We supply machine builders, and the ones asking now make driverless warehouse vehicles. They want a right-angle geared servo drive to bolt in as one unit, with motor, gearbox, holding brake and controller together. They have no cabinet to put electronics in and don't want motor cables to run. It's a 48 V, 1,000 W class drive, about 300 a year. The price should sit in the middle of the market.

At the output shaft they need 55 N m at 125 rpm, both ways, for up to four minutes in any ten, indoors at about 25 °C. It must give 110 N m to start and stop, and hold 110 N m with the power off. Allow 750 N sideways on the shaft at the middle of the key. The shaft goes into their hub: 20 mm bore, 36 mm long, 6 mm key, held by an M6 screw in the shaft's end. The hub has its own bearings and carries our unit. One pin with a 32 mm rubber bush, 100 mm from the shaft's axis, stops it turning. The space is 225 mm along the output shaft, shaft included, 360 mm the other way and 175 mm high, mating plugs not counted. Keep it under 11 kg. It has to be IP54. They'll give us a fused 48 V battery line, a separate 24 V supply, CANopen on M12 and two independent stop inputs.

We're a motor and gearbox shop with ordinary lathes and mills. The only special gear machines we have are for hobbing and broaching, and everything is put together by hand, so don't plan on fitting by feel.

## Design

**What the hub and the pin ask for**

At 55 N m and 125 rpm the output is 720 W. The 110 N m is the structural load: it comes at every start and stop, and the brake must hold it without power. The single pin sits 100 mm out, so 110 N m puts 1,100 N on it, and the output bearings feel the same force. I count that as well as the 750 N at the key.

The 225 mm along the shaft settles the layout. My motor is 185 mm long and the shaft stands 40 mm out, so an in-line drive has used the whole space before it has a gearbox. The motor must lie across.

**Turning the corner**

A worm would turn the corner and do the reduction at once. At about 70 % efficiency it loses 310 W at full load, or 124 W averaged over four minutes in ten. Gears that lose a tenth waste 80 W, or 32 W on average. I expect the closed unit to shed only about 160 W with its case at 85 °C, so a worm would leave 36 W for the losses of motor and controller, which is too little. The worm is out.

That leaves bevel gears, and the question of where to put them. At the output end, a pair of module 2 with 20 teeth would see 110 N m at a mean radius of 17.2 mm, or 6.4 kN on the teeth. At the motor end the same pair sees 3.1 N m, or 180 N. So an equal pair goes first, at motor speed, and planetary stages follow. The price is noise: the pitch line runs at 11.5 m/s, and we can only mill these teeth, not generate them. That is twice what straight bevels usually run at, so if a trial pair is too loud, ground ones must be bought.

I choose 40:1, which puts the motor at 5,000 rpm for the required speed and at 5,500 rpm flat out, 137.5 rpm at the shaft. One planetary stage can't do 40:1: with an 84-tooth ring the sun would have two teeth. Two stages can, and they share one ring. Suns of 12 and 21 teeth give 8 and 5. One broach then cuts both stages' ring teeth, module 0.7, straight into the barrel. The barrel is 42CrMo4 bought hardened and tempered, with no quench afterwards to distort it. A separate ring pressed into an aluminium barrel would add a joint that has to carry the full torque.

**From the planets to the pin**

At 110 N m each second-stage planet pushes its pin with 110 / (3 x 0.01833) = 2.0 kN. I make the carrier a cage with windows, in one piece with the output shaft, so each 10 mm pin is held at both ends. Held at one end, it would bend four times as hard. Suns and planets are hobbed from 16MnCr5 and case-hardened. The planets run on needle cages in their own honed bores.

The ring's reaction goes from barrel to output flange to torque arm. Two 4 mm dowels on a 72 mm circle can carry it alone: 1.5 kN each, about 120 MPa in shear. The seam between barrel and angle housing carries only the bevel shaft's few newton metres and the weight of motor and controller, so four radial M4 screws do there: even 25 N m puts only 25 / (4 x 0.034) = 184 N on each. The arm is laser-cut S235, zinc-plated, with its eye bored to 32 mm at 100 mm.

Two 6005 bearings carry the output shaft, their middles 13.75 mm apart. The 750 N acts 27 mm in front of the outer one, which therefore takes 750 x 40.75 / 13.75 = 2.2 kN. The pin's 1,100 N acts in the plane of the arm and adds 1.8 kN. The unit's own 100 N, hanging an estimated 65 mm behind the inner bearing, adds up to 100 x 65 / 13.75 = 0.5 kN. Together that is 4.5 kN, against a static rating of about 6.5 kN.

**Motor and brake**

With a tenth lost in the gears, 55 N m needs 1.53 N m from the motor. I rate it at 1.7 N m, which is 61 N m at the shaft. On a rotor 38 mm across and 55 mm long that is about 14 kPa of shear at the surface, modest for neodymium magnets. Starting at 110 N m takes 3.1 N m out of a 7 N m peak. All of that peak would put 250 N m into the gears, so the controller caps the output at 176 N m.

The brake sits on the rotor, where the 110 N m is only 2.75 N m. A permanent-magnet brake of 4.5 N m closes when power goes. A resolver behind it gives the rotor's position.

The front rotor bearing is fixed, and a wave spring loads the rear one with 120 N. At the 176 N m cap the bevel gear thrusts with 73 N (4.9 N m / 17.2 mm x 0.257), so the spring keeps the rotor, and with it the brake's air gap, in place.

**The controller on top**

Behind the motor, a 72 mm deep box would make the unit about 380 mm long. On top it makes it 157 mm high, which fits. There is no fan: the power board lies on a thermal pad under a 9 mm roof with fins on it.

Hand assembly is the harder problem here. Leads between base and cover would get trapped, so there are none. The motor's leads rise through the base to a plug and a small board fixed there, and the cover's connectors meet both as it comes down. Two long dowels catch the cover 3 mm before the phase plug enters. For service, two screws free the cover with the power and control boards in it. Either stop input alone cuts three of the six gate drivers and opens the brake's circuit.

**Making 300 a year**

At this volume a die-casting tool isn't worth its price. The angle housing, adapter, motor flange, rear cover and box are turned or milled from 6061 bar and plate; the output flange is C45. The motor housing is an extruded 6063 profile, about 40 m a year. Laminations are the exception: 110 per motor is 33,000 a year, enough for a progressive die. Bearings, brake, resolver, magnets, connectors, seals and needle cages are bought.

Each bevel gear sits between two shims. The one behind it is picked with a depth gauge, so nobody sets the mesh by feel. The order is: bevel shaft into the housing, input hub and adapter, barrel, first stage, output group, motor. The clamp on the motor shaft is then tightened through a hole in the adapter, which a taper plug closes. The box, arm and key come last. Grease is filled for life during the build.

**Check against the brief**

- 55 N m at 125 rpm: met on torque and speed both ways, 61 N m at 137.5 rpm. Four minutes in ten: to be tested. I estimate five in ten, from the 160 W.
- 1,000 W class, 48 V: met as a class; the rotor gives 979 W (1.7 N m x 576 rad/s).
- 110 N m to start and stop: the motor has it. The ring's flanks are the limit, at an estimated 710 MPa against 790 MPa for endless life. To be tested.
- 110 N m held without power: met, 4.5 x 40 = 180 N m before friction helps.
- 750 N on the shaft: met as a static load, also with the pin's reaction and the unit's weight added. Bearing life is to be tested.
- Hub and pin: met, shaft 20 h7 x 36, 6 mm key, M6 thread, 32 mm eye at 100 mm. But the hub's last 4 mm lie inside the arm's 60 mm bore, so its end must be narrower than that, which the buyer has yet to confirm.
- Space: met, 202 of 225 mm along the shaft, 318 of 360 mm long with the power socket, 157 of 175 mm high.
- Mass under 11 kg: not shown. 10 kg is my estimate, so the pieces' masses must be added up.
- IP54: to be tested. At the output only the bearing's own seal keeps dirt out.
- Supplies and CANopen on M12: met as connectors, 70 A for a 69 A peak at 48 V and 2 A for 0.8 A at 24 V; CANopen itself is to be tested. Stop inputs: provided, function to be tested. In motion they close the brake on a turning rotor, which can put about 200 N m into the gears (4.5 x 40 / 0.9), more than the cap. Either the gears must be proven at that load, or the motor must be slowed before the brake closes.
- Price: not costed. The parts list must be priced before release.

These weak spots stay open:

- Peaks near 176 N m take the ring's flanks past their endless-life stress and press the output key's side with about 360 MPa, so they must stay rare and the hub must be steel. We must ask the buyer about the hub, and for endless life the cap must drop to 136 N m (110 x (790 / 710)²).
- The motor can't hold 110 N m for long at standstill. Its continuous stall torque gives about 100 N m, so the brake has to take over.
- At 85 °C an aluminium bearing seat grows 0.03 mm more than the ring in it, which is more than its 0.02 mm grip. Shoulders and circlips still hold the rings endways, but they may creep round. The seats need a tighter fit or retaining compound, which isn't in the model yet.
- The second stage alone has about 15 arcmin of play (0.08 mm at 18.33 mm), and no sensor on the output sees it. The buyer must say how much the vehicle can take.

design.py (build123d, millimetres) builds the pieces and their assembly, and ends with product, the parts list, where each made piece names the folder of its shop programs. Its other words: bodies: what moves as one, the first standing still; joins: how the copies of a body hold; joints: a tree, each at 0 in the pose drawn; couples: gears, screws, belts and cables; cables: drawn only; order: each copy with the way it comes from, and how far; show: about six seconds of the product at work; stands: false if it is held, hung or bolted down; mounted: what a wall, door or bench holds; part_of: the larger machine; carries: the load of its use; yearly: how many are made in a year; spec: the ratings, loads, sizes and flows of such a product; drives: what moves each axis; tools: tool points with their payload. Part 1 of 3:

FILE: design.py
"""Right-angle geared servo drive: 48 V motor of 80 mm frame with brake and resolver, mitre pair, two planetary stages (40:1), controller and torque arm."""

from collections import namedtuple
from functools import cache
from math import acos, atan, copysign, cos, degrees, hypot, pi, radians, sin, sqrt, tan

from build123d import *


# ---------------------------------------------------------------- fits and standard parts
LEAD = 0.4  # lead-in on shaft ends, spigots and bores
SLIP = 0.03  # spigots and keyed hubs; it comes off the shaft
REGISTER = 0.06  # the motor's shields in their housing, and its pilot in the adapter
PRESS = 0.03
SHRINK = 0.1  # the warmed housing shrinks on the stator
SEAT = 0.01  # k6 under a bearing's inner ring
WARM_SEAT = 0.02  # an aluminium housing is warmed to take a bearing's outer ring
PIN_GRIP = 0.02  # holes for dowels and seats for keys are so much under size
PIN_PLAY = 0.1  # round a dowel that only clocks a piece
RACE_PLAY = 0.015  # G6 in a planet's bore, round its needles
CLAMP_GAP = 0.2  # stays open beside what screws clamp, so that they draw on it alone
PITCH = {3: 0.5, 4: 0.7, 5: 0.8, 6: 1, 8: 1.25}
CLEAR = {3: 3.4, 4: 4.5, 5: 5.5, 6: 6.6}
CAP_HEAD = {3: (5.5, 2.5), 4: (7, 3), 5: (8.5, 4)}  # ISO 4762: across, key
SUNK_HEAD = {4: (8.96, 2.5), 6: (13.44, 4)}  # ISO 10642: across, key
HEAD_BORE = {3: 6, 4: 7.5}
DRILL_POINT = tan(radians(20))  # height of a 140 degree point over its radius
Bearing = namedtuple("Bearing", "bore outside width")
B6005, B6204, B6201 = Bearing(25, 47, 12), Bearing(20, 47, 14), Bearing(12, 32, 10)
Clip = namedtuple("Clip", "size groove thick slot rim")
CLIP_14, CLIP_15 = Clip(14, 13.4, 1, 1.1, 2.1), Clip(15, 14.3, 1, 1.1, 2.2)  # DIN 471
CLIP_20, CLIP_25 = Clip(20, 19, 1.2, 1.3, 2.6), Clip(25, 23.9, 1.2, 1.3, 3)  # DIN 471
CLIP_47 = Clip(47, 49.5, 1.75, 1.85, 4.4)  # DIN 472
Key = namedtuple("Key", "width length sunk")
OUTPUT_KEY, MOTOR_KEY, HUB_KEY = Key(6, 28, 3.5), Key(6, 22, 3.5), Key(5, 10, 3)  # DIN 6885 A
CORD, CORD_GROOVE, CORD_DEPTH = 1.5, 2, 1.2  # O-rings, squeezed by a fifth

# ---------------------------------------------------------------- stations, from the point where the two axes meet
FRAME = 80
HALF = FRAME / 2
ARM_R = 45
AXIS_HEIGHT = ARM_R  # the arm's rim lies on the floor
# along the output axis
CUBE_FACE, SPIGOT_END, SEAM, GEAR_FACE = 43, 52.5, 104, 122
PILOT_D, PILOT_LENGTH, ARM_CIRCLE = 60, 3, 70  # size 80 gearbox face: 60 h7 x 3, four M6 on 70
OUTPUT_D, COLLAR_END, SHAFT_TIP, TIP_CHAMFER = 20, GEAR_FACE + 4, GEAR_FACE + 40, 1
KEY_ANGLE = 120
# along the motor axis
CUBE_END, MOTOR_FACE, FLANGE_THICK, COVER_SEAM, MOTOR_END = 48, 75, 10, 218, 260
HOUSING_START = MOTOR_FACE + FLANGE_THICK
MOTOR_PILOT, MOTOR_CIRCLE, MOTOR_SHAFT_D, MOTOR_SHAFT_LENGTH = 70, 90, 19, 35  # 80 frame: 70 h7 x 3, four 5.5 on 90, shaft 19 h6 x 35

# ---------------------------------------------------------------- mitre pair
BEVEL_MODULE, BEVEL_TEETH, BEVEL_WIDTH, BEVEL_PLAY = 2, 20, 8, 0.1
BEVEL_CONE = BEVEL_MODULE * BEVEL_TEETH / sqrt(2)
BEVEL_FRONT, BEVEL_BACK, BEVEL_BORE, BEVEL_HUB = 15.5, 27.5, 14, 31
BEVEL_KEYWAY, KEYWAY_CORNER = BEVEL_BORE / 2 + 2.3, 0.5
# A shim lies on each side of a gear. The one behind it is picked from 0.2 to 0.8, by a depth gauge on the bearing, to set the gear's distance from the apex;
# the one under the circlip makes up the rest and takes out the play. The middle ones are drawn
SHIM, SHIM_D, COUNTER_SHIM_D, SEAT_SET_BACK = 0.5, 30, 20, 0.2
BEVEL_LOCK = BEVEL_FRONT - SHIM
BEVEL_BEARING = BEVEL_BACK + SHIM
BEVEL_CLIP = BEVEL_BEARING + B6005.width
BEVEL_KEY, HALF_BEVEL = (BEVEL_FRONT + BEVEL_BACK) / 2, 180 / BEVEL_TEETH
FAR_BEARING = -34

# ---------------------------------------------------------------- planetary stages
MODULE, PRESSURE, BACKLASH = 0.7, 20, 0.04
Gear = namedtuple("Gear", "teeth shift")
RING = Gear(84, -0.3)
RING_BORE = 57.3
Stage = namedtuple("Stage", "sun planet radius pin pin_length needle width washer carrier_d carrier_thick carrier_face cheek cheek_bore window")
FIRST = Stage(Gear(12, 0.3), Gear(36, -0.3), 16.8, 8, 20, 11, 10, 14, 48, 6, 64, 4, 18, 31)  # 1 + 84 / 12 = 8
SECOND = Stage(Gear(21, 0.19), Gear(31, 0), 18.33, 10, 25, 13, 13, 16, 55, 7.5, 89.2, 4.5, 19, 28)  # 1 + 84 / 21 = 5
PLANET_ANGLES = (0, 120, 240)
WASHER, PLANET_PLAY, END_FLOAT = 0.5, 0.2, 0.3
CAGE_FLOOR, CAGE_CORNER, PIN_CORNER, PIN_VENT = 4, 3.5, 0.5, 5
SUN_SHANK, SUN_SHANK_LENGTH, SUN_START, SUN_ANGLE = 7, 18, 52, 180 / FIRST.sun.teeth
SUN_SPLINE_D, SUN_SPLINE_BORE, SUN_SPLINE_LENGTH, CHIP_ROOM_D, CHIP_ROOM = 8.6, 7.4, 5, 9, 2
SPLINE_D, SPLINE_BORE = 15.1, 13.6
OUTER_BEARING, SHOULDER_D = 111, 28
INNER_BEARING = OUTER_BEARING - CLIP_47.thick - B6005.width
END_THREAD, END_CENTRE = 16, 9  # M6 in both shaft ends, DIN 332 DR
BEARING_SEAL_D = 43

# ---------------------------------------------------------------- gear housings
CUBE_CORNER, CUBE_EDGE, FLANGE_CORNER, SEAM_BREAK = 5.5, 4.5, 3, 0.5
SPIGOT_D, GEAR_ROOM, NOSE_D, NOSE_START, FRONT_SPIGOT = 68, 44, 56, 26, 65
PINION_ROOM_END = 8
RADIAL_SCREWS, RADIAL_SEAT, RADIAL_THREAD = 48.5, HALF - 0.3, 10
FLANGE_SCREW_CIRCLE, FLANGE_SCREW_SEAT, FLANGE_THREAD, ARM_THREAD = 72, 12, 9.5, 10
ADAPTER_SCREW, ADAPTER_SEAT, ADAPTER_THREAD, MOTOR_THREAD = (34, 22), 15, 12, 12
ADAPTER_DOWEL, DOWEL_DEPTH, DOWEL_LENGTH = (0, -34), 6, 8
FLANGE_DOWEL_DEPTH = DOWEL_DEPTH + 0.3  # the floors of both holes keep the dowel in the middle
PLUG_X, PLUG_Y, PLUG_D, PLUG_SUNK = 59, 15, 8, 0.2
PLUG_PITCH, PLUG_THREAD, PLUG_HOLE = 1, PLUG_D + PLUG_SUNK, 26  # the taper plug draws tight where its thread ends
HUB_D, HUB_END, HUB_COLLAR, HUB_SLOT, HUB_SLOT_END, HUB_FLARE = 25, 66, 28, 6.1, 49, 0.8
CLAMP_D, CLAMP_WIDTH, CLAMP_SCREW, CLAMP_SEAT, CLAMP_SLIT, CLAMP_ROOM = 44, 12, 15.5, 6.5, 1.5, 50
CLAMP_START, CLAMP_DOWEL = PLUG_X - CLAMP_WIDTH / 2, 12
BALANCE_D, BALANCE_CIRCLE, BALANCE_ANGLES = 6.5, (CLAMP_D + HUB_D) / 2, (152, 234)  # in the clamp ring, against its slit and screw seat and the hub's slot
ARM_THICK = 7.94  # the nearest plate to 8
ARM_LENGTH, ARM_END_R, EYE_D = 100, 25, 32

# ---------------------------------------------------------------- motor
FLAT_END, RECESS, RECESS_FLOOR, RECESS_FILLET = 24, 26, 30.5, 5
TIE, TIE_NOTCH, TIE_THREAD = (35.5, 22), 10, 14.5
FRONT_NOTCH, REAR_NOTCH = 4.3, 2
STATOR_D, STATOR_BORE, STATOR_START, LAMINATION, LAMINATIONS = 74, 40, 110, 0.5, 110
STACK = LAMINATION * LAMINATIONS
SLOTS, TOOTH, SLOT_BOTTOM, SLOT_TOP, SLOT_MOUTH, SLOT_CORNER = 9, 8, 31.5, 22, 2.5, 0.4
COIL_IN, COIL_OUT, COIL_HEAD, JUMPER_D, JUMPER_THICK = 22.5, 29.5, 8, 66, 4
LINER, END_PLATE, END_PLATE_D, END_PLATE_BORE = 0.25, 2, 69, 40.5
JUMPER_END = STATOR_START + STACK + COIL_HEAD + JUMPER_THICK
POLES, CORE_BORE, CORE_D, MAGNET_THICK, MAGNET_ARC, BAND, GLUE = 6, 22, 32, 3, 52, 0.25, 0.02
MAGNET_D = CORE_D + 2 * MAGNET_THICK
FRONT_BEARING, SEAL_D, SEAL_WIDTH, SEAL_START = 82.5, 32, 5, 75.5
BRAKE_D, BRAKE_BORE, BRAKE_START, BRAKE_HUB, ARMATURE_THICK, BRAKE_GAP = 56, 26, 180, 14, 6.8, 0.2
BRAKE_CIRCLE, BRAKE_SEAT, BRAKE_THREAD, BRAKE_PILOT, BRAKE_SHIM_D = 47, 10, 9, 1.5, 21
SHIELD_START, SHIELD_LAND, REAR_BEARING, SPRING_ROOM = 209, 5, 211, 1.5
SHIELD_CORDS = SHIELD_START + SHIELD_LAND / 2, COVER_SEAM + SHIELD_LAND / 2
SHIELD_DOWEL, SHIELD_DOWEL_ANGLE, SHIELD_DOWEL_OUT, SHIELD_SLOT_DEPTH = COVER_SEAM - SHIELD_LAND / 2, 245, 1.5, 4
RESOLVER_D, RESOLVER_NECK, RESOLVER_BORE, RESOLVER_START, RESOLVER_LENGTH = 36.8, 32.5, 9.5, 225, 16  # size 15
RESOLVER_FLANGE, RESOLVER_END = RESOLVER_START + 7, RESOLVER_START + RESOLVER_LENGTH
SHIELD_END = RESOLVER_FLANGE - CLAMP_GAP
RESOLVER_CIRCLE, RESOLVER_CLAMP_D, RESOLVER_CLAMP_BORE, RESOLVER_CLAMP_THICK, RESOLVER_THREAD = 44, 53, 33, 3.04, 8.5
NUT_THREAD, NUT_PITCH, SHAFT_END = 8, 1, 252
LEAD_CIRCLE, LEAD_SLOT, LEAD_ANGLES = 64, 5.8, (66, 78, 90, 102, 114)
SLOT_SPAN, SLOT_MIDDLES = 54, (90, 300)  # in the rear shield: one for the leads, one for a feeler gauge at the brake's gap
SLEEVE_D, SLEEVE_BORE, SLEEVE_END, SPLICE = 5.2, 4.2, 224, 5
MOTOR_ROOM, COVER_BACK = 70, 4
BOSS_START, BOSS_END, BOSS_HALF, BOSS_STEP = 226, 252, 29, 0.5
SIDE_SOCKET_X = 236

# ---------------------------------------------------------------- controller; x from the middle of its cover
BOX_X, BOX_LENGTH, BOX_CORNER, BASE_OVERHANG = 203, 110, 4, 1
FOOT_Z, BASE_Z, BASE_FLOOR, BASE_TOP, BOX_Z, BOX_TOP = 40.8, 44, 47, 55.6, 56, 102
FOOT_GASKET, BOX_GASKET, GASKET_PLAY, FOOT_CORNER, FOOT_EAR = 1, 0.5, 0.3, 3, 30.5
ROOM_LENGTH, ROOM_WIDTH, ROOM_CUT, ROOM_CORNER, CEILING = 100, 73, 9, 6, 93
WINDOW_X, WINDOW_SIZE, WINDOW_CORNER, WINDOW_DEPTH = (BOSS_START + BOSS_END) / 2 - BOX_X, (20, 38), 3.5, 13
FOOT_THREAD_4, FOOT_THREAD_3 = 10.5, 5.8
FOOT_SCREWS_4 = [(WINDOW_X + dx, y) for dx in (-8, 8) for y in (-24.5, 24.5)]
FOOT_SCREWS_3 = [(-43, y) for y in (-20, 20)]
BOX_SCREWS, BOX_SCREW_HOLE = [(-50, 34), (50, -34)], 4.8
BOX_DOWELS, BOX_DOWEL_DEPTH, BOX_DOWEL_OUT = [(x, -y) for x, y in BOX_SCREWS], 6, 14  # they guide the cover before its plugs meet
FIN, FIN_PITCH, FIN_END = 2.3, 5.5, 8
SHORT_FIN = 89
Fin = namedtuple("Fin", "y length height end")
FINS = [Fin(k * FIN_PITCH, BOX_LENGTH, 10, FIN_END) for k in range(-5, 6)]
FINS += [Fin(s * 6 * FIN_PITCH, SHORT_FIN, 8, 6) for s in (-1, 1)] + [Fin(s * (HALF - FIN / 2), SHORT_FIN, 4.5, 4) for s in (-1, 1)]
SIDE_SCREWS, SIDE_SCREW_Z = [2.5 + 25 * k for k in (-1, 0, 1)], 66
SOCKET_Z, SOCKET_PITCH = 72, 21
Socket = namedtuple("Socket", "thread pitch flats collar nose length mouth pins foot", defaults=(None,))
M12_SOCKET, M12_PLUG, POSITION_SOCKET = Socket(12, 1, 14, 2.5, 13.5, 9, 11, 5), Socket(12, 1, 14, 1.5, 12, 10, 9.5, 8), Socket(12, 1, 16, 6, 13.5, 14, 11, 8, (19, 2))  # IEC 61076-2-101
M8_SOCKET = Socket(8, 0.5, 11, 2, 9.5, 8, 7.5, 4)  # IEC 61076-2-104
SOCKET_SHANK, SOCKET_WELL = 8, 6.5
SOCKET_SEAL, SOCKET_GAP = 0.5, 0.4  # flat seals, free and squeezed
FRONT_SOCKETS = [(SOCKET_PITCH, M12_SOCKET), (0, M12_PLUG), (-SOCKET_PITCH, M8_SOCKET)]
POWER_Z, POWER_WINDOW, POWER_CORNER, POWER_SCREW, POWER_THREAD, POWER_FLANGE, POWER_PIN = 82, (46, 16), 4, 29, 7.5, 4, 19
POWER_GUIDE = 8  # off the middle, so that the plug goes in one way only
BOARD, PAD, BOARD_HOLE, BOARD_WASHER, BOARD_CORNER, BOARD_THREAD = 1.6, 0.5, 3.2, 6, 2, 6.6
POWER_BOARD_X, POWER_BOARD_SIZE, POWER_BOARD_CORNER = 1, (94, 70), 8
POWER_HOLES = [(x, side * y) for x, y in ((-41, 26.5), (-2, 20.5), (40.5, 24)) for side in (-1, 1)]  # on the board
TERMINAL_X, TERMINAL_Y, TERMINAL_SIDE, TERMINAL_HEIGHT, TERMINAL_LEGS, TERMINAL_HOLE = -40.3, 14, 10, 6, 4.435, 4.3  # REDCUBE M4, on the board
PHASE_X, PHASE_PITCH, PHASE_LEGS, LEG, LEG_HOLE, LEG_LENGTH = 40.5, 11, (2.5, 3), 1.15, 1.85, 2.6  # on the board
PHASE_BODY, PHASE_NOSE, PHASE_KEY, PHASE_PIN, PHASE_PLAY = (12, 33), (9, 30), 2.5, 4, 0.2
PHASE_HEADER_HEIGHT, PHASE_PLUG_HEIGHT, PHASE_ENTRY = 20, 23.5, 11
PHASE_EAR, PHASE_EAR_THICK, PHASE_SCREWS = 7, 3, [(WINDOW_X, y) for y in (-23.5, 23.5)]
RELIEF_SIZES, RELIEF_DEPTH = ((16, 44), (13, 35)), 3  # room for the legs of the terminals and of the phase header
CARRIER_SHEET, CARRIER_TOP, CARRIER_FOOT, CARRIER_X, CARRIER_LENGTH, CARRIER_EDGE = 1.52, 76.5, 59, 2.5, 64, 31
CLINCH_HOLE, STANDOFF_HOLE, STANDOFF = 5.4, 4.2, 6
STACK_X, STACK_POLES, STACK_PITCH, STACK_WIDTH, STACK_TONGUE, STACK_HEADER, STACK_SOCKET, STACK_ENTRY = -6, 18, 1.27, 5, 2, 14, 6, 3.5  # joins control board and lead board
CONTROL_BOARD_SIZE, CONTROL_HOLES = (66, 62), [(x, side * y) for x, y in ((STACK_X, 17), (27, 25)) for side in (-1, 1)]
LEAD_BOARD_X, LEAD_BOARD_SIZE, LEAD_BOARD_HOLES = -2, (22, 54), [(-6, y) for y in (-19, 19)]
LUG, LUG_RING, LUG_BARREL, LUG_NECK, LUG_LENGTH, POWER_LEAD = 1, 8.6, 5.6, 6, 12, 4
Header = namedtuple("Header", "y poles")
SIGNAL_HEADER, SUPPLY_HEADER, BUS_HEADER = Header(-18, 4), Header(0, 8), Header(18, 5)  # upright, on the control board
POSITION_HEADER, BRAKE_HEADER, SENSOR_HEADER, RESOLVER_HEADER = Header(-19, 8), Header(-7.5, 2), Header(8.5, 3), Header(19, 6)  # lying, on the lead board
UPRIGHT_HEADERS, LYING_HEADERS = [BUS_HEADER, SUPPLY_HEADER, SIGNAL_HEADER], [POSITION_HEADER, BRAKE_HEADER, SENSOR_HEADER, RESOLVER_HEADER]
UPRIGHT_X, LYING_X = -20, 7.7  # on their boards
HEADER_PITCH, HEADER_BACK, HEADER_MOUTH, HEADER_HEIGHT, PLUG_END = 1.25, -1.6, 2.45, 4.25, 5.1  # JST GH

# ---------------------------------------------------------------- outlines and turned contours
Turned = namedtuple("Turned", "outer inner grooves", defaults=((), ()))
Groove = namedtuple("Groove", "d start width inside", defaults=(False,))


def polar(r, angle):
    return r * cos(radians(angle)), r * sin(radians(angle))


def ring_of(d, angles):
    return [polar(d / 2, a) for a in angles]


def mirrored(x, y):
    return [(x, y), (-x, y), (-x, -y), (x, -y)]


def pinwheel(points):
    return [p for x, y in points for p in ((x, y), (-y, x), (-x, -y), (y, -x))]


def contour(z, *steps, side=1, lead=LEAD):
    """(radius, z) along steps of (diameter, the z at which it ends), with a lead-in on every corner that stands out. side is -1 in a bore."""
    points = []
    for k, (d, end) in enumerate(steps):
        r = d / 2
        drops = [side * (r - steps[j][0] / 2) if 0 <= j < len(steps) else r for j in (k - 1, k + 1)]
        first, last = (min(lead, max(drop, 0) / 2) for drop in drops)
        points += [(r - side * first, z), (r, z + first)] if first else [(r, z)]
        points += [(r, end - last), (r - side * last, end)] if last else [(r, end)]
        z = end
    return points


def bore(z, *steps, lead=LEAD):
    return contour(z, *steps, side=-1, lead=lead)


def pocket(z, *steps):
    """A bore with a flat floor at z."""
    return [(0, z), (steps[0][0] / 2, z), *bore(z, *steps)[2:]]


def blind(d, mouth, floor):
    """A drilled hole on the axis, from its floor to a mouth that lies further along z."""
    return [(0, floor - d / 2 * DRILL_POINT), (d / 2, floor), (d / 2, mouth - LEAD), (d / 2 + LEAD, mouth)]


def clip_groove(clip, face, way):
    """The groove of a circlip that bears on face and lies to that side of it."""
    return Groove(clip.groove, min(face, face + way * clip.slot), clip.slot, clip.groove > clip.size)


def cord_groove(d, middle):
    return Groove(d - 2 * CORD_DEPTH, middle - CORD_GROOVE / 2, CORD_GROOVE)


def cut_square(half, corner):
    return [p for quarter in range(4) for p in (pinwheel([q])[quarter] for q in ((half, half - corner), (half - corner, half)))]


def motor_outline(boss=False):
    """The motor's section: flats, and a recess in each corner for the flange screws. A third number is a corner's radius."""
    step = FLAT_END + HALF - RECESS
    quarter = [(HALF, FLAT_END, 0), (step, RECESS, 0), (RECESS_FLOOR, RECESS, RECESS_FILLET), (RECESS, RECESS_FLOOR, RECESS_FILLET), (RECESS, step, 0), (FLAT_END, HALF, 0)]
    filled = [quarter[0], (step - BOSS_STEP, RECESS + BOSS_STEP, 0), (BOSS_HALF, RECESS + BOSS_STEP, RECESS_FILLET), (BOSS_HALF, HALF, 0)]
    upper = filled if boss else quarter
    return upper + [(-x, y, r) for x, y, r in upper[::-1]] + [(-x, -y, r) for x, y, r in quarter] + [(x, -y, r) for x, y, r in quarter[::-1]]


def box_outline(length, width, cut, radius):
    x, y = length / 2, width / 2
    upper = [(x, y - cut), (x - cut, y), (cut - x, y), (-x, y - cut)]
    return [(u, v, radius) for u, v in upper + [(-u, -v) for u, v in upper]]


def rounded_box(x, y, length, width, radius):
    return [(x + u, y + v, radius) for u, v in mirrored(length / 2, width / 2)]


def slot_outline():
    """One stator slot, open to the bore, between teeth of even width."""
    half = 180 / SLOTS
    flank = lambda r: polar(r, half - degrees(atan(TOOTH / 2 / sqrt(r * r - TOOTH * TOOTH / 4))))
    upper = [(STATOR_BORE / 2 - 1, SLOT_MOUTH / 2, 0), (SLOT_TOP - 0.7, SLOT_MOUTH / 2, SLOT_CORNER), (*flank(SLOT_TOP + 0.4), SLOT_CORNER), (*flank(SLOT_BOTTOM + 0.3), SLOT_CORNER)]
    return [(x, -y, r) for x, y, r in upper] + [(SLOT_BOTTOM + 0.3, 0, 0)] + upper[::-1]


ROOM = box_outline(ROOM_LENGTH, ROOM_WIDTH, ROOM_CUT, ROOM_CORNER)
BOX_OUTLINE = rounded_box(0, 0, BOX_LENGTH, FRAME, BOX_CORNER)
BASE_OUTLINE = rounded_box(BASE_OVERHANG / 2, 0, BOX_LENGTH + BASE_OVERHANG, FRAME, BOX_CORNER)
WINDOW = rounded_box(WINDOW_X, 0, *WINDOW_SIZE, WINDOW_CORNER)
FOOT_SIDE = [(x - BOX_X, y, FOOT_CORNER) for x, y in ((BOX_X + BOX_LENGTH / 2 + BASE_OVERHANG, FLAT_END), (BOSS_END + 1, FLAT_END), (BOSS_END + 1, FOOT_EAR), (BOSS_START - 1, FOOT_EAR), (BOSS_START - 1, FLAT_END), (BOX_X - BOX_LENGTH / 2, FLAT_END))]
FOOT = FOOT_SIDE + [(x, -y, r) for x, y, r in FOOT_SIDE[::-1]]
TERMINALS, PHASE_POLES = [(TERMINAL_X, side * TERMINAL_Y) for side in (-1, 1)], [k * PHASE_PITCH for k in (-1, 0, 1)]
TERMINAL_LEG_SPOTS = [(u * TERMINAL_LEGS, v * TERMINAL_LEGS) for u in (-1, 0, 1) for v in (-1, 0, 1) if u or v]
POLE_LEG_SPOTS = [(u * PHASE_LEGS[0], v * PHASE_LEGS[1]) for u in (-1, 1) for v in (-1, 0, 1)]
PHASE_LEG_SPOTS = [(u, y + v) for y in PHASE_POLES for u, v in POLE_LEG_SPOTS]
RELIEFS = [rounded_box(POWER_BOARD_X + x, 0, *size, ROOM_CORNER) for x, size in zip((TERMINAL_X, PHASE_X), RELIEF_SIZES)]
POWER_OUTLINE, POWER_SCREWS = rounded_box(0, 0, 2 * POWER_SCREW + 8, POWER_WINDOW[1] + 8, POWER_CORNER), [(-POWER_SCREW, 0), (POWER_SCREW, 0)]
CUBE_SIDE = [(CUBE_END, -HALF), (CUBE_END, HALF), *cut_square(HALF, CUBE_CORNER)[2:6]]
FLANGE_OUTLINE = rounded_box(0, 0, FRAME, FRAME, FLANGE_CORNER)
MOTOR_HOLES = ring_of(MOTOR_CIRCLE, (45, 135, 225, 315))
ARM_HOLES = ring_of(ARM_CIRCLE, (45, 135, 225, 315))
FLANGE_HOLES = ring_of(FLANGE_SCREW_CIRCLE, [90 * k + s for k in range(4) for s in (20, 70)])
FLANGE_DOWELS = ring_of(FLANGE_SCREW_CIRCLE, (0, 180))
BALANCE_HOLES = ring_of(BALANCE_CIRCLE, BALANCE_ANGLES)
FRONT_TIES, REAR_TIES = pinwheel([(-TIE[0], TIE[1])]), mirrored(*TIE)
BRAKE_HOLES, RESOLVER_HOLES = ring_of(BRAKE_CIRCLE, (30, 150, 270)), ring_of(RESOLVER_CIRCLE, (90, 210, 330))
SENSOR_HOLE, *PHASE_HOLES, BRAKE_HOLE = ring_of(LEAD_CIRCLE, LEAD_ANGLES)


def planet_room(stage):
    return stage.width + 2 * WASHER + PLANET_PLAY


def cage_start(stage):
    """Where a carrier's cheek and its pins begin, from the carrier's face."""
    return -planet_room(stage) - stage.cheek


def tip_diameter(gear):
    return MODULE * (gear.teeth + 2 + 2 * gear.shift)


def root_diameter(gear):
    return MODULE * (gear.teeth - 2.5 + 2 * gear.shift)


def half_tooth(module, teeth, shift, play, r):
    """Half the angle that an involute tooth fills at radius r, in radians."""
    involute, alpha = lambda a: tan(a) - a, radians(PRESSURE)
    base = module * teeth / 2 * cos(alpha)
    return (pi / 2 + 2 * shift * tan(alpha) - play / module) / teeth + involute(alpha) - involute(acos(min(base / r, 1)))


def flanks(gear, root, tip, play):
    """Each tooth's rising and falling flank, as points; the first tooth lies on +x."""
    start = max(root / 2, MODULE * gear.teeth / 2 * cos(radians(PRESSURE)))
    radii = [root / 2] * (start > root / 2) + [start, (start + tip / 2) / 2, tip / 2]
    half = [degrees(half_tooth(MODULE, *gear, play, r)) for r in radii]
    return [[polar(r, 360 * k / gear.teeth + way * h) for r, h in zip(radii, half)][::-way] for k in range(gear.teeth) for way in (-1, 1)]


def bevel_gap():
    """Half of one tooth gap on the back cone, root first: (across, above the pitch cone)."""
    teeth, module = BEVEL_TEETH * sqrt(2), BEVEL_MODULE
    gap = lambda r: pi / teeth - half_tooth(module, teeth, 0, BEVEL_PLAY, r)
    flank = [(r * sin(gap(r)), r * cos(gap(r)) - BEVEL_CONE) for r in (BEVEL_CONE + module * k / 5 for k in range(-4, 7))]
    return [(flank[0][0] - 0.07, -1.25 * module), *flank]


def on_bevel(across, above, scale=1.0):
    """A point of the back cone's section, moved toward the apex by scale."""
    return scale * (BEVEL_CONE + above) / sqrt(2), scale * across, scale * (BEVEL_CONE - above) / sqrt(2)


KEYWAY = rounded_box(BEVEL_KEYWAY / 2, 0, BEVEL_KEYWAY, HUB_KEY.width + SLIP, KEYWAY_CORNER)
BEVEL_TOE = 1 - BEVEL_WIDTH / BEVEL_CONE
HEEL_TIP, TOE_TIP = on_bevel(0, BEVEL_MODULE)[::2], on_bevel(0, BEVEL_MODULE, BEVEL_TOE)[::2]
BEVEL_BLANK = Turned(
    [(TOE_TIP[0] - (BEVEL_FRONT - TOE_TIP[1]), BEVEL_FRONT), TOE_TIP, HEEL_TIP, (HEEL_TIP[0] - 5, HEEL_TIP[1] + 5), (BEVEL_HUB / 2, HEEL_TIP[1] + 5), (BEVEL_HUB / 2, BEVEL_BACK - LEAD), (BEVEL_HUB / 2 - LEAD, BEVEL_BACK)],
    bore(BEVEL_FRONT, (BEVEL_BORE, BEVEL_BACK)))
GEAR_SEAT = (BEVEL_BORE - SLIP, BEVEL_BEARING + SEAT_SET_BACK), (B6005.bore + SEAT, BEVEL_CLIP)
SUN_SPLINE_END, SUN_FLOOR = SUN_START - SUN_SPLINE_LENGTH, SUN_START - SUN_SHANK_LENGTH - 2
BEVEL_SHAFT = Turned(
    contour(FAR_BEARING, (B6201.bore + SEAT, FAR_BEARING + B6201.width), *GEAR_SEAT, (30, BEVEL_CLIP + 3), (16, SUN_START)),
    [*blind(SUN_SHANK, SUN_START, SUN_FLOOR)[:2], *bore(SUN_FLOOR, (SUN_SHANK, SUN_SPLINE_END - 1), (SUN_SPLINE_BORE, SUN_START))[2:]],
    [clip_groove(CLIP_14, BEVEL_LOCK, -1), Groove(CHIP_ROOM_D, SUN_SPLINE_END - CHIP_ROOM, CHIP_ROOM, True)])
HUB_FLOOR = MOTOR_FACE - MOTOR_SHAFT_LENGTH - 1
INPUT_HUB = Turned(
    contour(BEVEL_LOCK - 3, *GEAR_SEAT, (HUB_COLLAR, CLAMP_START), (HUB_D - SLIP, HUB_END)),
    blind(MOTOR_SHAFT_D, HUB_END, HUB_FLOOR), [clip_groove(CLIP_14, BEVEL_LOCK, -1)])
HUB_MOUTH = [(HUB_END - HUB_FLARE, HUB_SLOT / 2), (HUB_END, HUB_SLOT / 2 + HUB_FLARE)]
CLAMP_RING = Turned(contour(0, (CLAMP_D, CLAMP_WIDTH)), bore(0, (HUB_D, CLAMP_WIDTH)))
FIRST_SUN = Turned(contour(-SUN_SHANK_LENGTH, (SUN_SHANK + PRESS, -SUN_SPLINE_LENGTH), (SUN_SPLINE_D, 0), (tip_diameter(FIRST.sun), FIRST.carrier_face - END_FLOAT - SUN_START), lead=0.3))
SECOND_SUN = Turned(contour(0, (SPLINE_D, FIRST.carrier_thick), (tip_diameter(SECOND.sun), SECOND.carrier_face - END_FLOAT - FIRST.carrier_face), lead=0.3))
PLANET = {s: Turned(contour(0, (tip_diameter(s.planet), s.width), lead=0.3), bore(0, (s.needle + RACE_PLAY, s.width), lead=0.3)) for s in (FIRST, SECOND)}
FIRST_CARRIER = Turned(contour(cage_start(FIRST), (FIRST.carrier_d, FIRST.carrier_thick)), bore(cage_start(FIRST), (FIRST.cheek_bore, 0), (SPLINE_BORE, FIRST.carrier_thick), lead=0.3))
SPACER = Turned(contour(0, (31, CLIP_47.thick), lead=0), bore(0, (B6005.bore + 0.1, CLIP_47.thick), lead=0))
OUT = SECOND.carrier_face
SHOULDER = [(SHOULDER_D / 2 + LEAD, SECOND.carrier_thick), (SHOULDER_D / 2, INNER_BEARING - OUT), ((B6005.bore + SEAT) / 2, INNER_BEARING - OUT)]
OUTPUT_SHAFT = Turned(
    contour(cage_start(SECOND), (SECOND.carrier_d, SECOND.carrier_thick)) + SHOULDER + contour(INNER_BEARING - OUT, (B6005.bore + SEAT, COLLAR_END - OUT), (OUTPUT_D - SEAT, SHAFT_TIP - OUT))[2:-2]
    + contour(0, (OUTPUT_D - SEAT, SHAFT_TIP - OUT), lead=TIP_CHAMFER)[-2:],
    [*bore(cage_start(SECOND), (SECOND.cheek_bore, 0))[:2], (SECOND.cheek_bore / 2, 0), (0, 0), (0, SHAFT_TIP - OUT)], [clip_groove(CLIP_25, OUTER_BEARING + B6005.width - OUT, 1)])
OUTPUT_KEY_AT = (COLLAR_END + SHAFT_TIP) / 2
BARREL_LENGTH, TEETH_START, TEETH_END = SEAM - CUBE_FACE, SPIGOT_END + 0.5 - CUBE_FACE, INNER_BEARING - 1 - CUBE_FACE
BARREL = Turned(contour(0, (FRAME, BARREL_LENGTH)), bore(0, (SPIGOT_D, TEETH_START), (RING_BORE, TEETH_END), (FRONT_SPIGOT, BARREL_LENGTH)))
FLANGE_LENGTH = GEAR_FACE - SEAM
OUTPUT_FLANGE = Turned(
    contour(INNER_BEARING - SEAM, (FRONT_SPIGOT - SLIP, 0), (FRAME, FLANGE_LENGTH), (PILOT_D - SLIP, FLANGE_LENGTH + PILOT_LENGTH)),
    bore(INNER_BEARING - SEAM, (B6005.outside - SEAT, FLANGE_LENGTH + PILOT_LENGTH)),
    [cord_groove(FRONT_SPIGOT, -3.5), clip_groove(CLIP_47, OUTER_BEARING - SEAM, -1)])
BLANK = 116  # a circle round the 80 square
CUBE_SPIGOT = [((SPIGOT_D - SLIP) / 2, CUBE_FACE), *contour(CUBE_FACE, (SPIGOT_D - SLIP, SPIGOT_END))[2:]]
CUBE_BORE = pocket(FAR_BEARING - 1.5, (25, FAR_BEARING - 0.5), (B6201.outside, FAR_BEARING + 12), (GEAR_ROOM, BEVEL_BEARING), (B6005.outside - WARM_SEAT, 46), (53, SPIGOT_END))
CUBE_GROOVE = clip_groove(CLIP_47, BEVEL_CLIP, 1)
PINION_BORE = pocket(PINION_ROOM_END, (GEAR_ROOM, NOSE_START - 0.5), (NOSE_D, CUBE_END))
ADAPTER_LENGTH = MOTOR_FACE - CUBE_END
ADAPTER = Turned(
    contour(NOSE_START - CUBE_END, (NOSE_D - SLIP, 0), (BLANK, ADAPTER_LENGTH)),
    bore(NOSE_START - CUBE_END, (GEAR_ROOM, BEVEL_BEARING - CUBE_END), (B6005.outside - WARM_SEAT, 1), (CLAMP_ROOM, ADAPTER_LENGTH - PILOT_LENGTH - 0.5), (MOTOR_PILOT - SLIP + REGISTER, ADAPTER_LENGTH)),
    [cord_groove(NOSE_D, -3), clip_groove(CLIP_47, BEVEL_CLIP - CUBE_END, 1)])
FRONT_SEAT = FRONT_BEARING - MOTOR_FACE
MOTOR_FLANGE = Turned(
    contour(-PILOT_LENGTH, (MOTOR_PILOT - SLIP, 0), (BLANK, FLANGE_THICK), (STATOR_D - REGISTER, FLANGE_THICK + 5), (56, FRONT_SEAT + B6204.width + 4)),
    bore(-PILOT_LENGTH, (SEAL_D, SEAL_START + SEAL_WIDTH - MOTOR_FACE), (29.5, FRONT_SEAT - 1), (40, FRONT_SEAT), (B6204.outside - WARM_SEAT, FRONT_SEAT + B6204.width + 4)),
    [cord_groove(STATOR_D, FLANGE_THICK + 2.5), clip_groove(CLIP_47, FRONT_SEAT + B6204.width, 1)])
HOUSING_LENGTH = COVER_SEAM - CLAMP_GAP - HOUSING_START
HOUSING_BORE = bore(0, (STATOR_D, STATOR_START + STACK - HOUSING_START), (MOTOR_ROOM, SHIELD_START - HOUSING_START), (STATOR_D, HOUSING_LENGTH))
SHIELD_SLOT = [polar(STATOR_D / 2 + s * SHIELD_DOWEL_OUT, SHIELD_DOWEL_ANGLE) for s in (-2, 1)]
CORE_START = STATOR_START - MOTOR_FACE
ROTOR_SHAFT = Turned(
    contour(-MOTOR_SHAFT_LENGTH, (MOTOR_SHAFT_D - SEAT, 0), (B6204.bore + SEAT, FRONT_SEAT + B6204.width), (25, CORE_START - 3), (28, CORE_START), (CORE_BORE + PRESS, CORE_START + STACK),
            (20, BRAKE_START - SHIM - MOTOR_FACE), (CLIP_15.size - SLIP, REAR_BEARING - MOTOR_FACE), (B6201.bore + SEAT, RESOLVER_START - MOTOR_FACE),
            (RESOLVER_BORE - SLIP, RESOLVER_END - 0.5 - MOTOR_FACE), (NUT_THREAD, SHAFT_END - MOTOR_FACE)),
    (), [clip_groove(CLIP_20, FRONT_SEAT, -1), clip_groove(CLIP_15, BRAKE_START + BRAKE_HUB + SHIM - MOTOR_FACE, 1), Groove(NUT_THREAD - 1.4, RESOLVER_END - 0.5 - MOTOR_FACE, 1.6)])
MOTOR_KEY_AT, BRAKE_KEY_AT = MOTOR_FACE - MOTOR_SHAFT_LENGTH / 2, BRAKE_START + BRAKE_HUB / 2
ROTOR_CORE = Turned(contour(0, (CORE_D, STACK)), bore(0, (CORE_BORE, STACK)))
SHIELD_RIM, SHIELD_LENGTH = COVER_SEAM + SHIELD_LAND - SHIELD_START, SHIELD_END - SHIELD_START
SPRING_FLOOR = REAR_BEARING + B6201.width + SPRING_ROOM
REAR_SHIELD = Turned(
    contour(0, (STATOR_D - REGISTER, SHIELD_RIM), (58, SHIELD_LENGTH)),
    bore(0, (BRAKE_D + SLIP, BRAKE_PILOT), (B6201.outside + SEAT, SPRING_FLOOR - SHIELD_START), (22, RESOLVER_START - SHIELD_START), (RESOLVER_D + SLIP, SHIELD_LENGTH)),
    [cord_groove(STATOR_D, x - SHIELD_START) for x in SHIELD_CORDS])
SHIELD_DOWEL_DEPTH = DOWEL_LENGTH - SHIELD_DOWEL_OUT
COVER_LENGTH = MOTOR_END - COVER_SEAM


# ---------------------------------------------------------------- sketches and features
def outline(points):
    """A face through (x, y) or (x, y, corner radius)."""
    with BuildSketch() as sketch:
        with BuildLine():
            Polyline([p[:2] for p in points], close=True)
        make_face()
        for x, y, r in (p for p in points if len(p) > 2 and p[2]):
            fillet(sketch.vertices().sort_by_distance((x, y, 0))[0], r)
    return sketch.sketch


def half_section(points):
    return Plane.XZ * outline(points)


def groove_section(groove):
    floor = groove.d / 2
    mouth = floor + (-2 if groove.inside else 2)
    return [(floor, groove.start), (mouth, groove.start), (mouth, groove.start + groove.width), (floor, groove.start + groove.width)]


def turned_section(piece):
    """The half section of a turned piece, with its grooves."""
    (_, start), (_, end) = piece.outer[0], piece.outer[-1]
    inner = list(piece.inner) or [(0, start), (0, end)]
    with BuildSketch() as sketch:
        add(outline(piece.outer + inner[::-1] + [(0, start)] * (inner[0][1] > start)))
        for groove in piece.grooves:
            add(outline(groove_section(groove)), mode=Mode.SUBTRACT)
    return Plane.XZ * sketch.sketch


def toothed(gear, root, tip, play):
    sides, edges = flanks(gear, root, tip, play), []
    for k, (points, following) in enumerate(zip(sides, sides[1:] + sides[:1])):
        if len(points) == 4:
            edges.append(Edge.make_line(*(points[2:] if k % 2 else points[:2])))
        edges.append(Edge.make_three_point_arc(*(points[:3] if k % 2 else points[-3:])))
        edges.append(Edge.make_three_point_arc(points[-1], polar(hypot(*points[-1]), 180 * k / gear.teeth), following[0]))
    with BuildSketch() as sketch:
        add(Face(Wire(edges)))
    return sketch.sketch


RING_GAPS = (RING, RING_BORE - 0.2, tip_diameter(RING) + MODULE / 2, -BACKLASH)
SPLINE_GAPS = (SECOND.sun, SPLINE_BORE - 0.2, SPLINE_D - PRESS, BACKLASH)
SUN_SPLINE_GAPS, SUN_SPLINE_TURN = (FIRST.sun, SUN_SPLINE_BORE - 0.2, SUN_SPLINE_D + PRESS, BACKLASH), SUN_ANGLE - HALF_BEVEL


@cache
def drilled(d, depth):
    """A blind hole with its point and lead-in, into -z."""
    with BuildPart() as hole:
        revolve(half_section([*blind(d, 0, -depth)[:2], (d / 2, -0.3), (d / 2 + 0.3, 0), (0, 0)]), Axis.Z)
    return hole.part


@cache
def tapped(d, depth):
    """A blind thread, and the tap drill's hole two pitches beyond it, into -z."""
    core = d - PITCH[d]
    with BuildPart() as hole:
        revolve(half_section([*blind(core, 0, -depth - 2 * PITCH[d])[:2], (core / 2, -depth), (d / 2, -depth), (d / 2, 0), (0, 0)]), Axis.Z)
    return hole.part


@cache
def sunk(d, depth):
    """The seat and clearance hole of a countersunk screw whose head is flush with z = 0."""
    head = SUNK_HEAD[d][0] / 2
    with BuildPart() as hole:
        revolve(half_section([(0, -depth), (CLEAR[d] / 2, -depth), (CLEAR[d] / 2, CLEAR[d] / 2 - head), (head + 0.5, 0.5), (0, 0.5)]), Axis.Z)
    return hole.part


def cut(hole, plane, spots=((0, 0),)):
    with Locations(plane), Locations(*spots):
        add(hole, mode=Mode.SUBTRACT)


def through(d, plane, spots, depth):
    with BuildSketch(plane) as holes:
        with Locations(*spots):
            Circle(d / 2)
    extrude(holes.sketch, -depth, mode=Mode.SUBTRACT)


def above(z):
    return Plane.XY.offset(z)


def below(z):
    """A face that looks down, with x as it is seen from above and y reversed."""
    return Plane((0, 0, z), x_dir=(1, 0, 0), z_dir=(0, 0, -1))


def flipped(spots):
    return [(x, -y) for x, y in spots]


def key_seat(key, d, z):
    """A keyway on the +x side of a shaft."""
    with BuildSketch(Plane((d / 2 - key.sunk, 0, z), x_dir=(0, 0, 1), z_dir=(1, 0, 0))) as seat:
        SlotOverall(key.length, key.width - PIN_GRIP)
    extrude(seat.sketch, key.width, mode=Mode.SUBTRACT)


def notches(spots, z, depth):
    """Pockets for the tie screws' heads, open to the nearest side."""
    with BuildSketch(above(z)) as pockets:
        for x, y in spots:
            SlotCenterPoint((x * 1.2, y) if abs(x) > abs(y) else (x, y * 1.2), (x, y), TIE_NOTCH)
    extrude(pockets.sketch, depth, mode=Mode.SUBTRACT)


def rims(part, *heights):
    """The outer edges of the flat faces at those heights."""
    return [edge for z in heights for edge in part.faces().filter_by(Plane.XY).filter_by_position(Axis.Z, z - 0.01, z + 0.01)[0].outer_wire().edges()]


def ring_section(inside, outside, start, end):
    return half_section([(inside / 2, start), (outside / 2, start), (outside / 2, end), (inside / 2, end)])


# ---------------------------------------------------------------- gearbox
ON_MOTOR_AXIS = Plane((0, 0, 0), x_dir=(0, 1, 0), z_dir=(1, 0, 0))
ON_OUTPUT_AXIS = Plane((0, 0, 0), x_dir=(1, 0, 0), z_dir=(0, -1, 0))


def radial(angle, r, z):
    return Plane((*polar(r, angle), z), x_dir=(0, 0, 1), z_dir=(*polar(1, angle), 0))


def make_angle_housing():
    """The cube in which the mitre pair meets; its origin is the apex of both gears."""
    with BuildPart() as part:
        extrude(ON_OUTPUT_AXIS.offset(-HALF) * outline(CUBE_SIDE), FRAME, dir=(0, -1, 0))
        chamfer(part.faces().sort_by(Axis.Y)[-1].edges().sort_by(Axis.X)[:-1], CUBE_EDGE)
        chamfer(part.faces().sort_by(Axis.Y)[0].edges().filter_by(Axis.X), CUBE_EDGE)
        extrude(ON_OUTPUT_AXIS * outline(cut_square(HALF, CUBE_CORNER)), CUBE_FACE, dir=(0, -1, 0))
        axis = Axis((0, 0, 0), ON_OUTPUT_AXIS.z_dir)
        revolve(ON_OUTPUT_AXIS * half_section([(0, CUBE_FACE), *CUBE_SPIGOT, (0, SPIGOT_END)]), axis)
        revolve(ON_OUTPUT_AXIS * half_section([*CUBE_BORE, (0, SPIGOT_END)]), axis, mode=Mode.SUBTRACT)
        revolve(ON_OUTPUT_AXIS * half_section(groove_section(CUBE_GROOVE)), axis, mode=Mode.SUBTRACT)
        revolve(ON_MOTOR_AXIS * half_section([*PINION_BORE, (0, CUBE_END)]), Axis.X, mode=Mode.SUBTRACT)
        cut(tapped(4, ADAPTER_THREAD), ON_MOTOR_AXIS.offset(CUBE_END), mirrored(*ADAPTER_SCREW))
        cut(drilled(3 - PIN_GRIP, DOWEL_DEPTH), ON_MOTOR_AXIS.offset(CUBE_END), [ADAPTER_DOWEL])
        for angle in range(0, 360, 90):
            through(4, Plane(ON_OUTPUT_AXIS.location * radial(angle, SPIGOT_D / 2, RADIAL_SCREWS).location), [(0, 0)], RADIAL_THREAD)
    return part.part


def make_adapter():
    """Carries the input hub's bearing in its nose, and the motor on its back."""
    with BuildPart() as part:
        revolve(turned_section(ADAPTER), Axis.Z)
        extrude(outline(cut_square(HALF, CUBE_EDGE)), FRAME, both=True, mode=Mode.INTERSECT)
        chamfer(rims(part, 0, ADAPTER_LENGTH), SEAM_BREAK)
        back = above(ADAPTER_LENGTH)
        through(CLEAR[4], back, mirrored(*ADAPTER_SCREW), ADAPTER_LENGTH)
        through(HEAD_BORE[4], back, mirrored(*ADAPTER_SCREW), ADAPTER_LENGTH - ADAPTER_SEAT)
        cut(tapped(5, MOTOR_THREAD), back, MOTOR_HOLES)
        cut(drilled(3 + PIN_PLAY, DOWEL_DEPTH), below(0), flipped([ADAPTER_DOWEL]))
        top = Plane((PLUG_Y, HALF, PLUG_X - CUBE_END), z_dir=(0, 1, 0))
        through(PLUG_D - PLUG_PITCH, top, [(0, 0)], PLUG_HOLE)  # for the clamp screw's key
        through(PLUG_D, top, [(0, 0)], PLUG_THREAD)
    return part.part


def make_ring_barrel():
    """The ring gear of both stages is cut into the barrel itself."""
    with BuildPart() as part:
        revolve(turned_section(BARREL), Axis.Z)
        extrude(toothed(*RING_GAPS), BARREL_LENGTH, mode=Mode.SUBTRACT)
        cut(tapped(3, FLANGE_THREAD), above(BARREL_LENGTH), FLANGE_HOLES)
        cut(drilled(4 - PIN_GRIP, FLANGE_DOWEL_DEPTH), above(BARREL_LENGTH), FLANGE_DOWELS)
        for angle in range(0, 360, 90):
            cut(sunk(4, 7), radial(angle, RADIAL_SEAT, RADIAL_SCREWS - CUBE_FACE))
    return part.part


def make_output_flange():
    with BuildPart() as part:
        revolve(turned_section(OUTPUT_FLANGE), Axis.Z)
        face = above(FLANGE_LENGTH)
        through(CLEAR[3], face, FLANGE_HOLES, FLANGE_LENGTH)
        through(HEAD_BORE[3], face, FLANGE_HOLES, FLANGE_LENGTH - FLANGE_SCREW_SEAT)
        cut(tapped(6, ARM_THREAD), face, ARM_HOLES)
        cut(drilled(4 + PIN_GRIP, FLANGE_DOWEL_DEPTH), below(0), FLANGE_DOWELS)
    return part.part


def pin_spots(stage):
    return ring_of(2 * stage.radius, PLANET_ANGLES)


@cache
def pin_seat(stage):
    """Through the cheek and into the plate, where the pin stops on a step; into -z."""
    r, depth, end = (stage.pin - PRESS) / 2, stage.pin_length, stage.carrier_thick - cage_start(stage)
    with BuildPart() as hole:
        revolve(half_section([(0, 0), (r + LEAD, 0), (r, -LEAD), (r, -depth), (PIN_VENT / 2, -depth), (PIN_VENT / 2, -end), (0, -end)]), Axis.Z)
    return hole.part


def cage(stage):
    """A window for each planet; the three posts between them tie the cheek to the plate, so that both ends of each pin are held."""
    for angle in PLANET_ANGLES:
        with BuildSketch(radial(angle, CAGE_FLOOR, -planet_room(stage) / 2)) as window:
            RectangleRounded(planet_room(stage), stage.window, CAGE_CORNER)
        extrude(window.sketch, stage.carrier_d / 2, mode=Mode.SUBTRACT)
    cut(pin_seat(stage), below(cage_start(stage)), flipped(pin_spots(stage)))


def make_output_shaft():
    """One piece with the second stage's carrier; its end is 20 h7 x 36 with a DIN 6885 keyway."""
    with BuildPart() as part:
        revolve(turned_section(OUTPUT_SHAFT), Axis.Z)
        cage(SECOND)
        key_seat(OUTPUT_KEY, OUTPUT_D, OUTPUT_KEY_AT - OUT)
        cut(tapped(6, END_THREAD), above(SHAFT_TIP - OUT))
        revolve(half_section([(0, SHAFT_TIP - OUT), (END_CENTRE / 2, SHAFT_TIP - OUT), (0, SHAFT_TIP - OUT - END_CENTRE / 2)]), Axis.Z, mode=Mode.SUBTRACT)
    return part.part

def make_bearing_spacer():
    with BuildPart() as part:
        revolve(turned_section(SPACER), Axis.Z)
    return part.part


def make_first_carrier():
    """Floats between the suns; its toothed bore is pressed on the second sun's shortened teeth."""
    with BuildPart() as part:
        revolve(turned_section(FIRST_CARRIER), Axis.Z)
        extrude(toothed(*SPLINE_GAPS), FIRST.carrier_thick, mode=Mode.SUBTRACT)
        cage(FIRST)
    return part.part


def spur_gear(blank, gear, start=0):
    with BuildPart() as part:
        revolve(turned_section(blank), Axis.Z)
        with BuildSketch(above(start)) as gaps:
            Circle(tip_diameter(gear))
            add(toothed(gear, root_diameter(gear), tip_diameter(gear) + 0.1, BACKLASH), mode=Mode.SUBTRACT)
        extrude(gaps.sketch, blank.outer[-1][1] - start, mode=Mode.SUBTRACT)
    return part.part


def make_first_sun():
    """Its ground shank is pressed into the bevel shaft and centres it; its shortened teeth take the torque."""
    return spur_gear(FIRST_SUN, FIRST.sun, -SUN_SPLINE_LENGTH)


def make_second_sun():
    return spur_gear(SECOND_SUN, SECOND.sun)


def make_first_planet():
    return spur_gear(PLANET[FIRST], FIRST.planet)


def make_second_planet():
    return spur_gear(PLANET[SECOND], SECOND.planet)


def make_bevel_gear():
    """Straight teeth that taper to the apex at the origin; a gap lies on +x, over the keyway."""
    with BuildPart() as gap:
        for near in (BEVEL_TOE - 0.06, 1.06):
            flank = bevel_gap()
            with BuildSketch(Plane(on_bevel(0, 0, near), x_dir=(0, 1, 0), z_dir=(-1, 0, -1))):
                with BuildLine():
                    for way in (-1, 1):
                        points = [(way * near * u, near * v) for u, v in flank]
                        Line(points[:2])
                        Spline(points[1:])
                    for u, v in (flank[0], flank[-1]):
                        Line((-near * u, near * v), (near * u, near * v))
                make_face()
        loft(ruled=True)
    with BuildPart() as part:
        revolve(turned_section(BEVEL_BLANK), Axis.Z)
        with PolarLocations(0, BEVEL_TEETH):
            add(gap.part, mode=Mode.SUBTRACT)
        extrude(outline(KEYWAY), BEVEL_BACK, dir=(0, 0, 1), mode=Mode.SUBTRACT)
    return part.part


def make_bevel_shaft():
    with BuildPart() as part:
        revolve(turned_section(BEVEL_SHAFT), Axis.Z)
        extrude(Pos(0, 0, SUN_SPLINE_END) * Rot(0, 0, SUN_SPLINE_TURN) * toothed(*SUN_SPLINE_GAPS), SUN_SPLINE_LENGTH, dir=(0, 0, 1), mode=Mode.SUBTRACT)
        key_seat(HUB_KEY, BEVEL_BORE, BEVEL_KEY)
    return part.part


def make_input_hub():
    """Takes the motor shaft; the slot holds the motor's key and lets the clamp ring close the hub. A collar and a dowel keep the ring under the plug's hole."""
    with BuildPart() as part:
        revolve(turned_section(INPUT_HUB), Axis.Z)
        key_seat(HUB_KEY, BEVEL_BORE, BEVEL_KEY)
        with BuildSketch(Plane((0, 0, 0), x_dir=(0, 0, 1), z_dir=(1, 0, 0))):
            SlotCenterPoint((HUB_END, 0), (HUB_SLOT_END, 0), HUB_SLOT)
            Polygon(*HUB_MOUTH[::-1], *flipped(HUB_MOUTH), align=None)
        extrude(amount=HUB_D, mode=Mode.SUBTRACT)
        through(3 + PIN_PLAY, radial(180, HUB_D / 2, PLUG_X), [(0, 0)], HUB_D / 2)
    return part.part


def make_clamp_ring():
    with BuildPart() as part:
        revolve(turned_section(CLAMP_RING), Axis.Z)
        across = lambda y: Plane((CLAMP_SCREW, y, CLAMP_WIDTH / 2), z_dir=(0, 1, 0))
        through(HEAD_BORE[4], across(CLAMP_D / 2), [(0, 0)], CLAMP_D / 2 - CLAMP_SEAT)
        through(CLEAR[4], across(CLAMP_SEAT), [(0, 0)], CLAMP_SEAT)
        through(4, across(0), [(0, 0)], CLAMP_D / 2)
        through(3 - PIN_GRIP, radial(180, CLAMP_D / 2, CLAMP_WIDTH / 2), [(0, 0)], CLAMP_D / 2)
        through(BALANCE_D, above(CLAMP_WIDTH), BALANCE_HOLES, CLAMP_WIDTH)
        with BuildSketch():
            Rectangle(CLAMP_D, CLAMP_SLIT, align=(Align.MIN, Align.CENTER))
        extrude(amount=CLAMP_WIDTH, mode=Mode.SUBTRACT)
    return part.part


ARM_TANGENT = degrees(acos((ARM_R - ARM_END_R) / ARM_LENGTH))


def make_torque_arm():
    with BuildPart() as part:
        with BuildSketch():
            with BuildLine():
                hub = CenterArc((0, 0), ARM_R, ARM_TANGENT, 360 - 2 * ARM_TANGENT)
                end = CenterArc((ARM_LENGTH, 0), ARM_END_R, -ARM_TANGENT, 2 * ARM_TANGENT)
                Line(hub @ 1, end @ 0)
                Line(end @ 1, hub @ 0)
            make_face()
        extrude(amount=ARM_THICK)
        for x, d in ((0, PILOT_D), (ARM_LENGTH, EYE_D)):
            cut(revolve(half_section([(0, 0), *bore(0, (d, ARM_THICK)), (0, ARM_THICK)]), Axis.Z, mode=Mode.PRIVATE), Plane.XY, [(x, 0)])
        cut(sunk(6, ARM_THICK), above(ARM_THICK), ARM_HOLES)
    return part.part


# ---------------------------------------------------------------- motor
def make_motor_flange():
    with BuildPart() as part:
        revolve(turned_section(MOTOR_FLANGE), Axis.Z)
        extrude(outline(FLANGE_OUTLINE), FRAME, both=True, mode=Mode.INTERSECT)
        chamfer(rims(part, 0), SEAM_BREAK)
        through(CLEAR[5], above(FLANGE_THICK), MOTOR_HOLES, FLANGE_THICK)
        through(CLEAR[4], above(FLANGE_THICK), FRONT_TIES, FLANGE_THICK)
        notches(FRONT_TIES, 0, FRONT_NOTCH)
    return part.part


def make_motor_housing():
    with BuildPart() as part:
        extrude(outline(motor_outline()), HOUSING_LENGTH)
        revolve(half_section([(0, 0), *HOUSING_BORE, (0, HOUSING_LENGTH)]), Axis.Z, mode=Mode.SUBTRACT)
        cut(tapped(4, TIE_THREAD), below(0), flipped(FRONT_TIES))
        cut(tapped(4, TIE_THREAD), above(HOUSING_LENGTH), REAR_TIES)
        with BuildSketch(above(HOUSING_LENGTH)) as slot:  # for the rear shield's dowel
            SlotCenterPoint(*SHIELD_SLOT, 3 + PIN_PLAY)
        extrude(slot.sketch, -SHIELD_SLOT_DEPTH, mode=Mode.SUBTRACT)
        for x, y in FOOT_SCREWS_3:
            cut(tapped(3, FOOT_THREAD_3), Plane((y, HALF, BOX_X + x - HOUSING_START), z_dir=(0, 1, 0)))
    return part.part


def stator_sheet(outside, inside, thick):
    """A tooth lies on +x."""
    with BuildPart() as part:
        with BuildSketch():
            Circle(outside / 2)
            Circle(inside / 2, mode=Mode.SUBTRACT)
            with PolarLocations(0, SLOTS, 180 / SLOTS):
                add(outline(slot_outline()), mode=Mode.SUBTRACT)
        extrude(amount=thick)
    return part.part


def make_lamination():
    return stator_sheet(STATOR_D + SHRINK, STATOR_BORE, LAMINATION)


def make_end_plate():
    """Keeps the coils' heads off the stack's faces and edges."""
    return stator_sheet(END_PLATE_D, END_PLATE_BORE, END_PLATE)


def make_rotor_shaft():
    with BuildPart() as part:
        revolve(turned_section(ROTOR_SHAFT), Axis.Z)
        key_seat(MOTOR_KEY, MOTOR_SHAFT_D, MOTOR_KEY_AT - MOTOR_FACE)
        key_seat(HUB_KEY, CLIP_15.size, BRAKE_KEY_AT - MOTOR_FACE)
        cut(tapped(6, END_THREAD), below(-MOTOR_SHAFT_LENGTH))
    return part.part


def make_rotor_core():
    with BuildPart() as part:
        revolve(turned_section(ROTOR_CORE), Axis.Z)
    return part.part


def make_rear_shield():
    """Clamped between the shoulders of housing and cover; holds the brake on one side, the resolver on the other, and the rear bearing between them."""
    with BuildPart() as part:
        revolve(turned_section(REAR_SHIELD), Axis.Z)
        back = above(SHIELD_LENGTH)
        with BuildSketch():
            for middle in SLOT_MIDDLES:
                SlotArc(Edge.make_circle(LEAD_CIRCLE / 2, start_angle=middle - SLOT_SPAN / 2, end_angle=middle + SLOT_SPAN / 2), LEAD_SLOT)
        extrude(amount=SHIELD_RIM, mode=Mode.SUBTRACT)
        through(CLEAR[4], back, BRAKE_HOLES, SHIELD_LENGTH)
        through(HEAD_BORE[4], back, BRAKE_HOLES, SHIELD_LENGTH - BRAKE_SEAT)
        cut(tapped(3, RESOLVER_THREAD), back, RESOLVER_HOLES)
        through(3 - PIN_GRIP, radial(SHIELD_DOWEL_ANGLE, STATOR_D / 2, SHIELD_DOWEL - SHIELD_START), [(0, 0)], SHIELD_DOWEL_DEPTH + 1)
    return part.part


def make_resolver_clamp():
    with BuildPart() as part:
        with BuildSketch():
            Circle(RESOLVER_CLAMP_D / 2)
            Circle(RESOLVER_CLAMP_BORE / 2, mode=Mode.SUBTRACT)
            with Locations(*RESOLVER_HOLES):
                Circle(CLEAR[3] / 2, mode=Mode.SUBTRACT)
        extrude(amount=RESOLVER_CLAMP_THICK)
    return part.part


COVER_ROOM = [(0, COVER_LENGTH - COVER_BACK), (MOTOR_ROOM / 2, COVER_LENGTH - COVER_BACK), *bore(0, (STATOR_D, SHIELD_LAND), (MOTOR_ROOM, COVER_LENGTH))[-3::-1]]
COVER_TOP = Plane((0, HALF, BOX_X - COVER_SEAM), x_dir=(0, 0, 1), z_dir=(0, 1, 0))
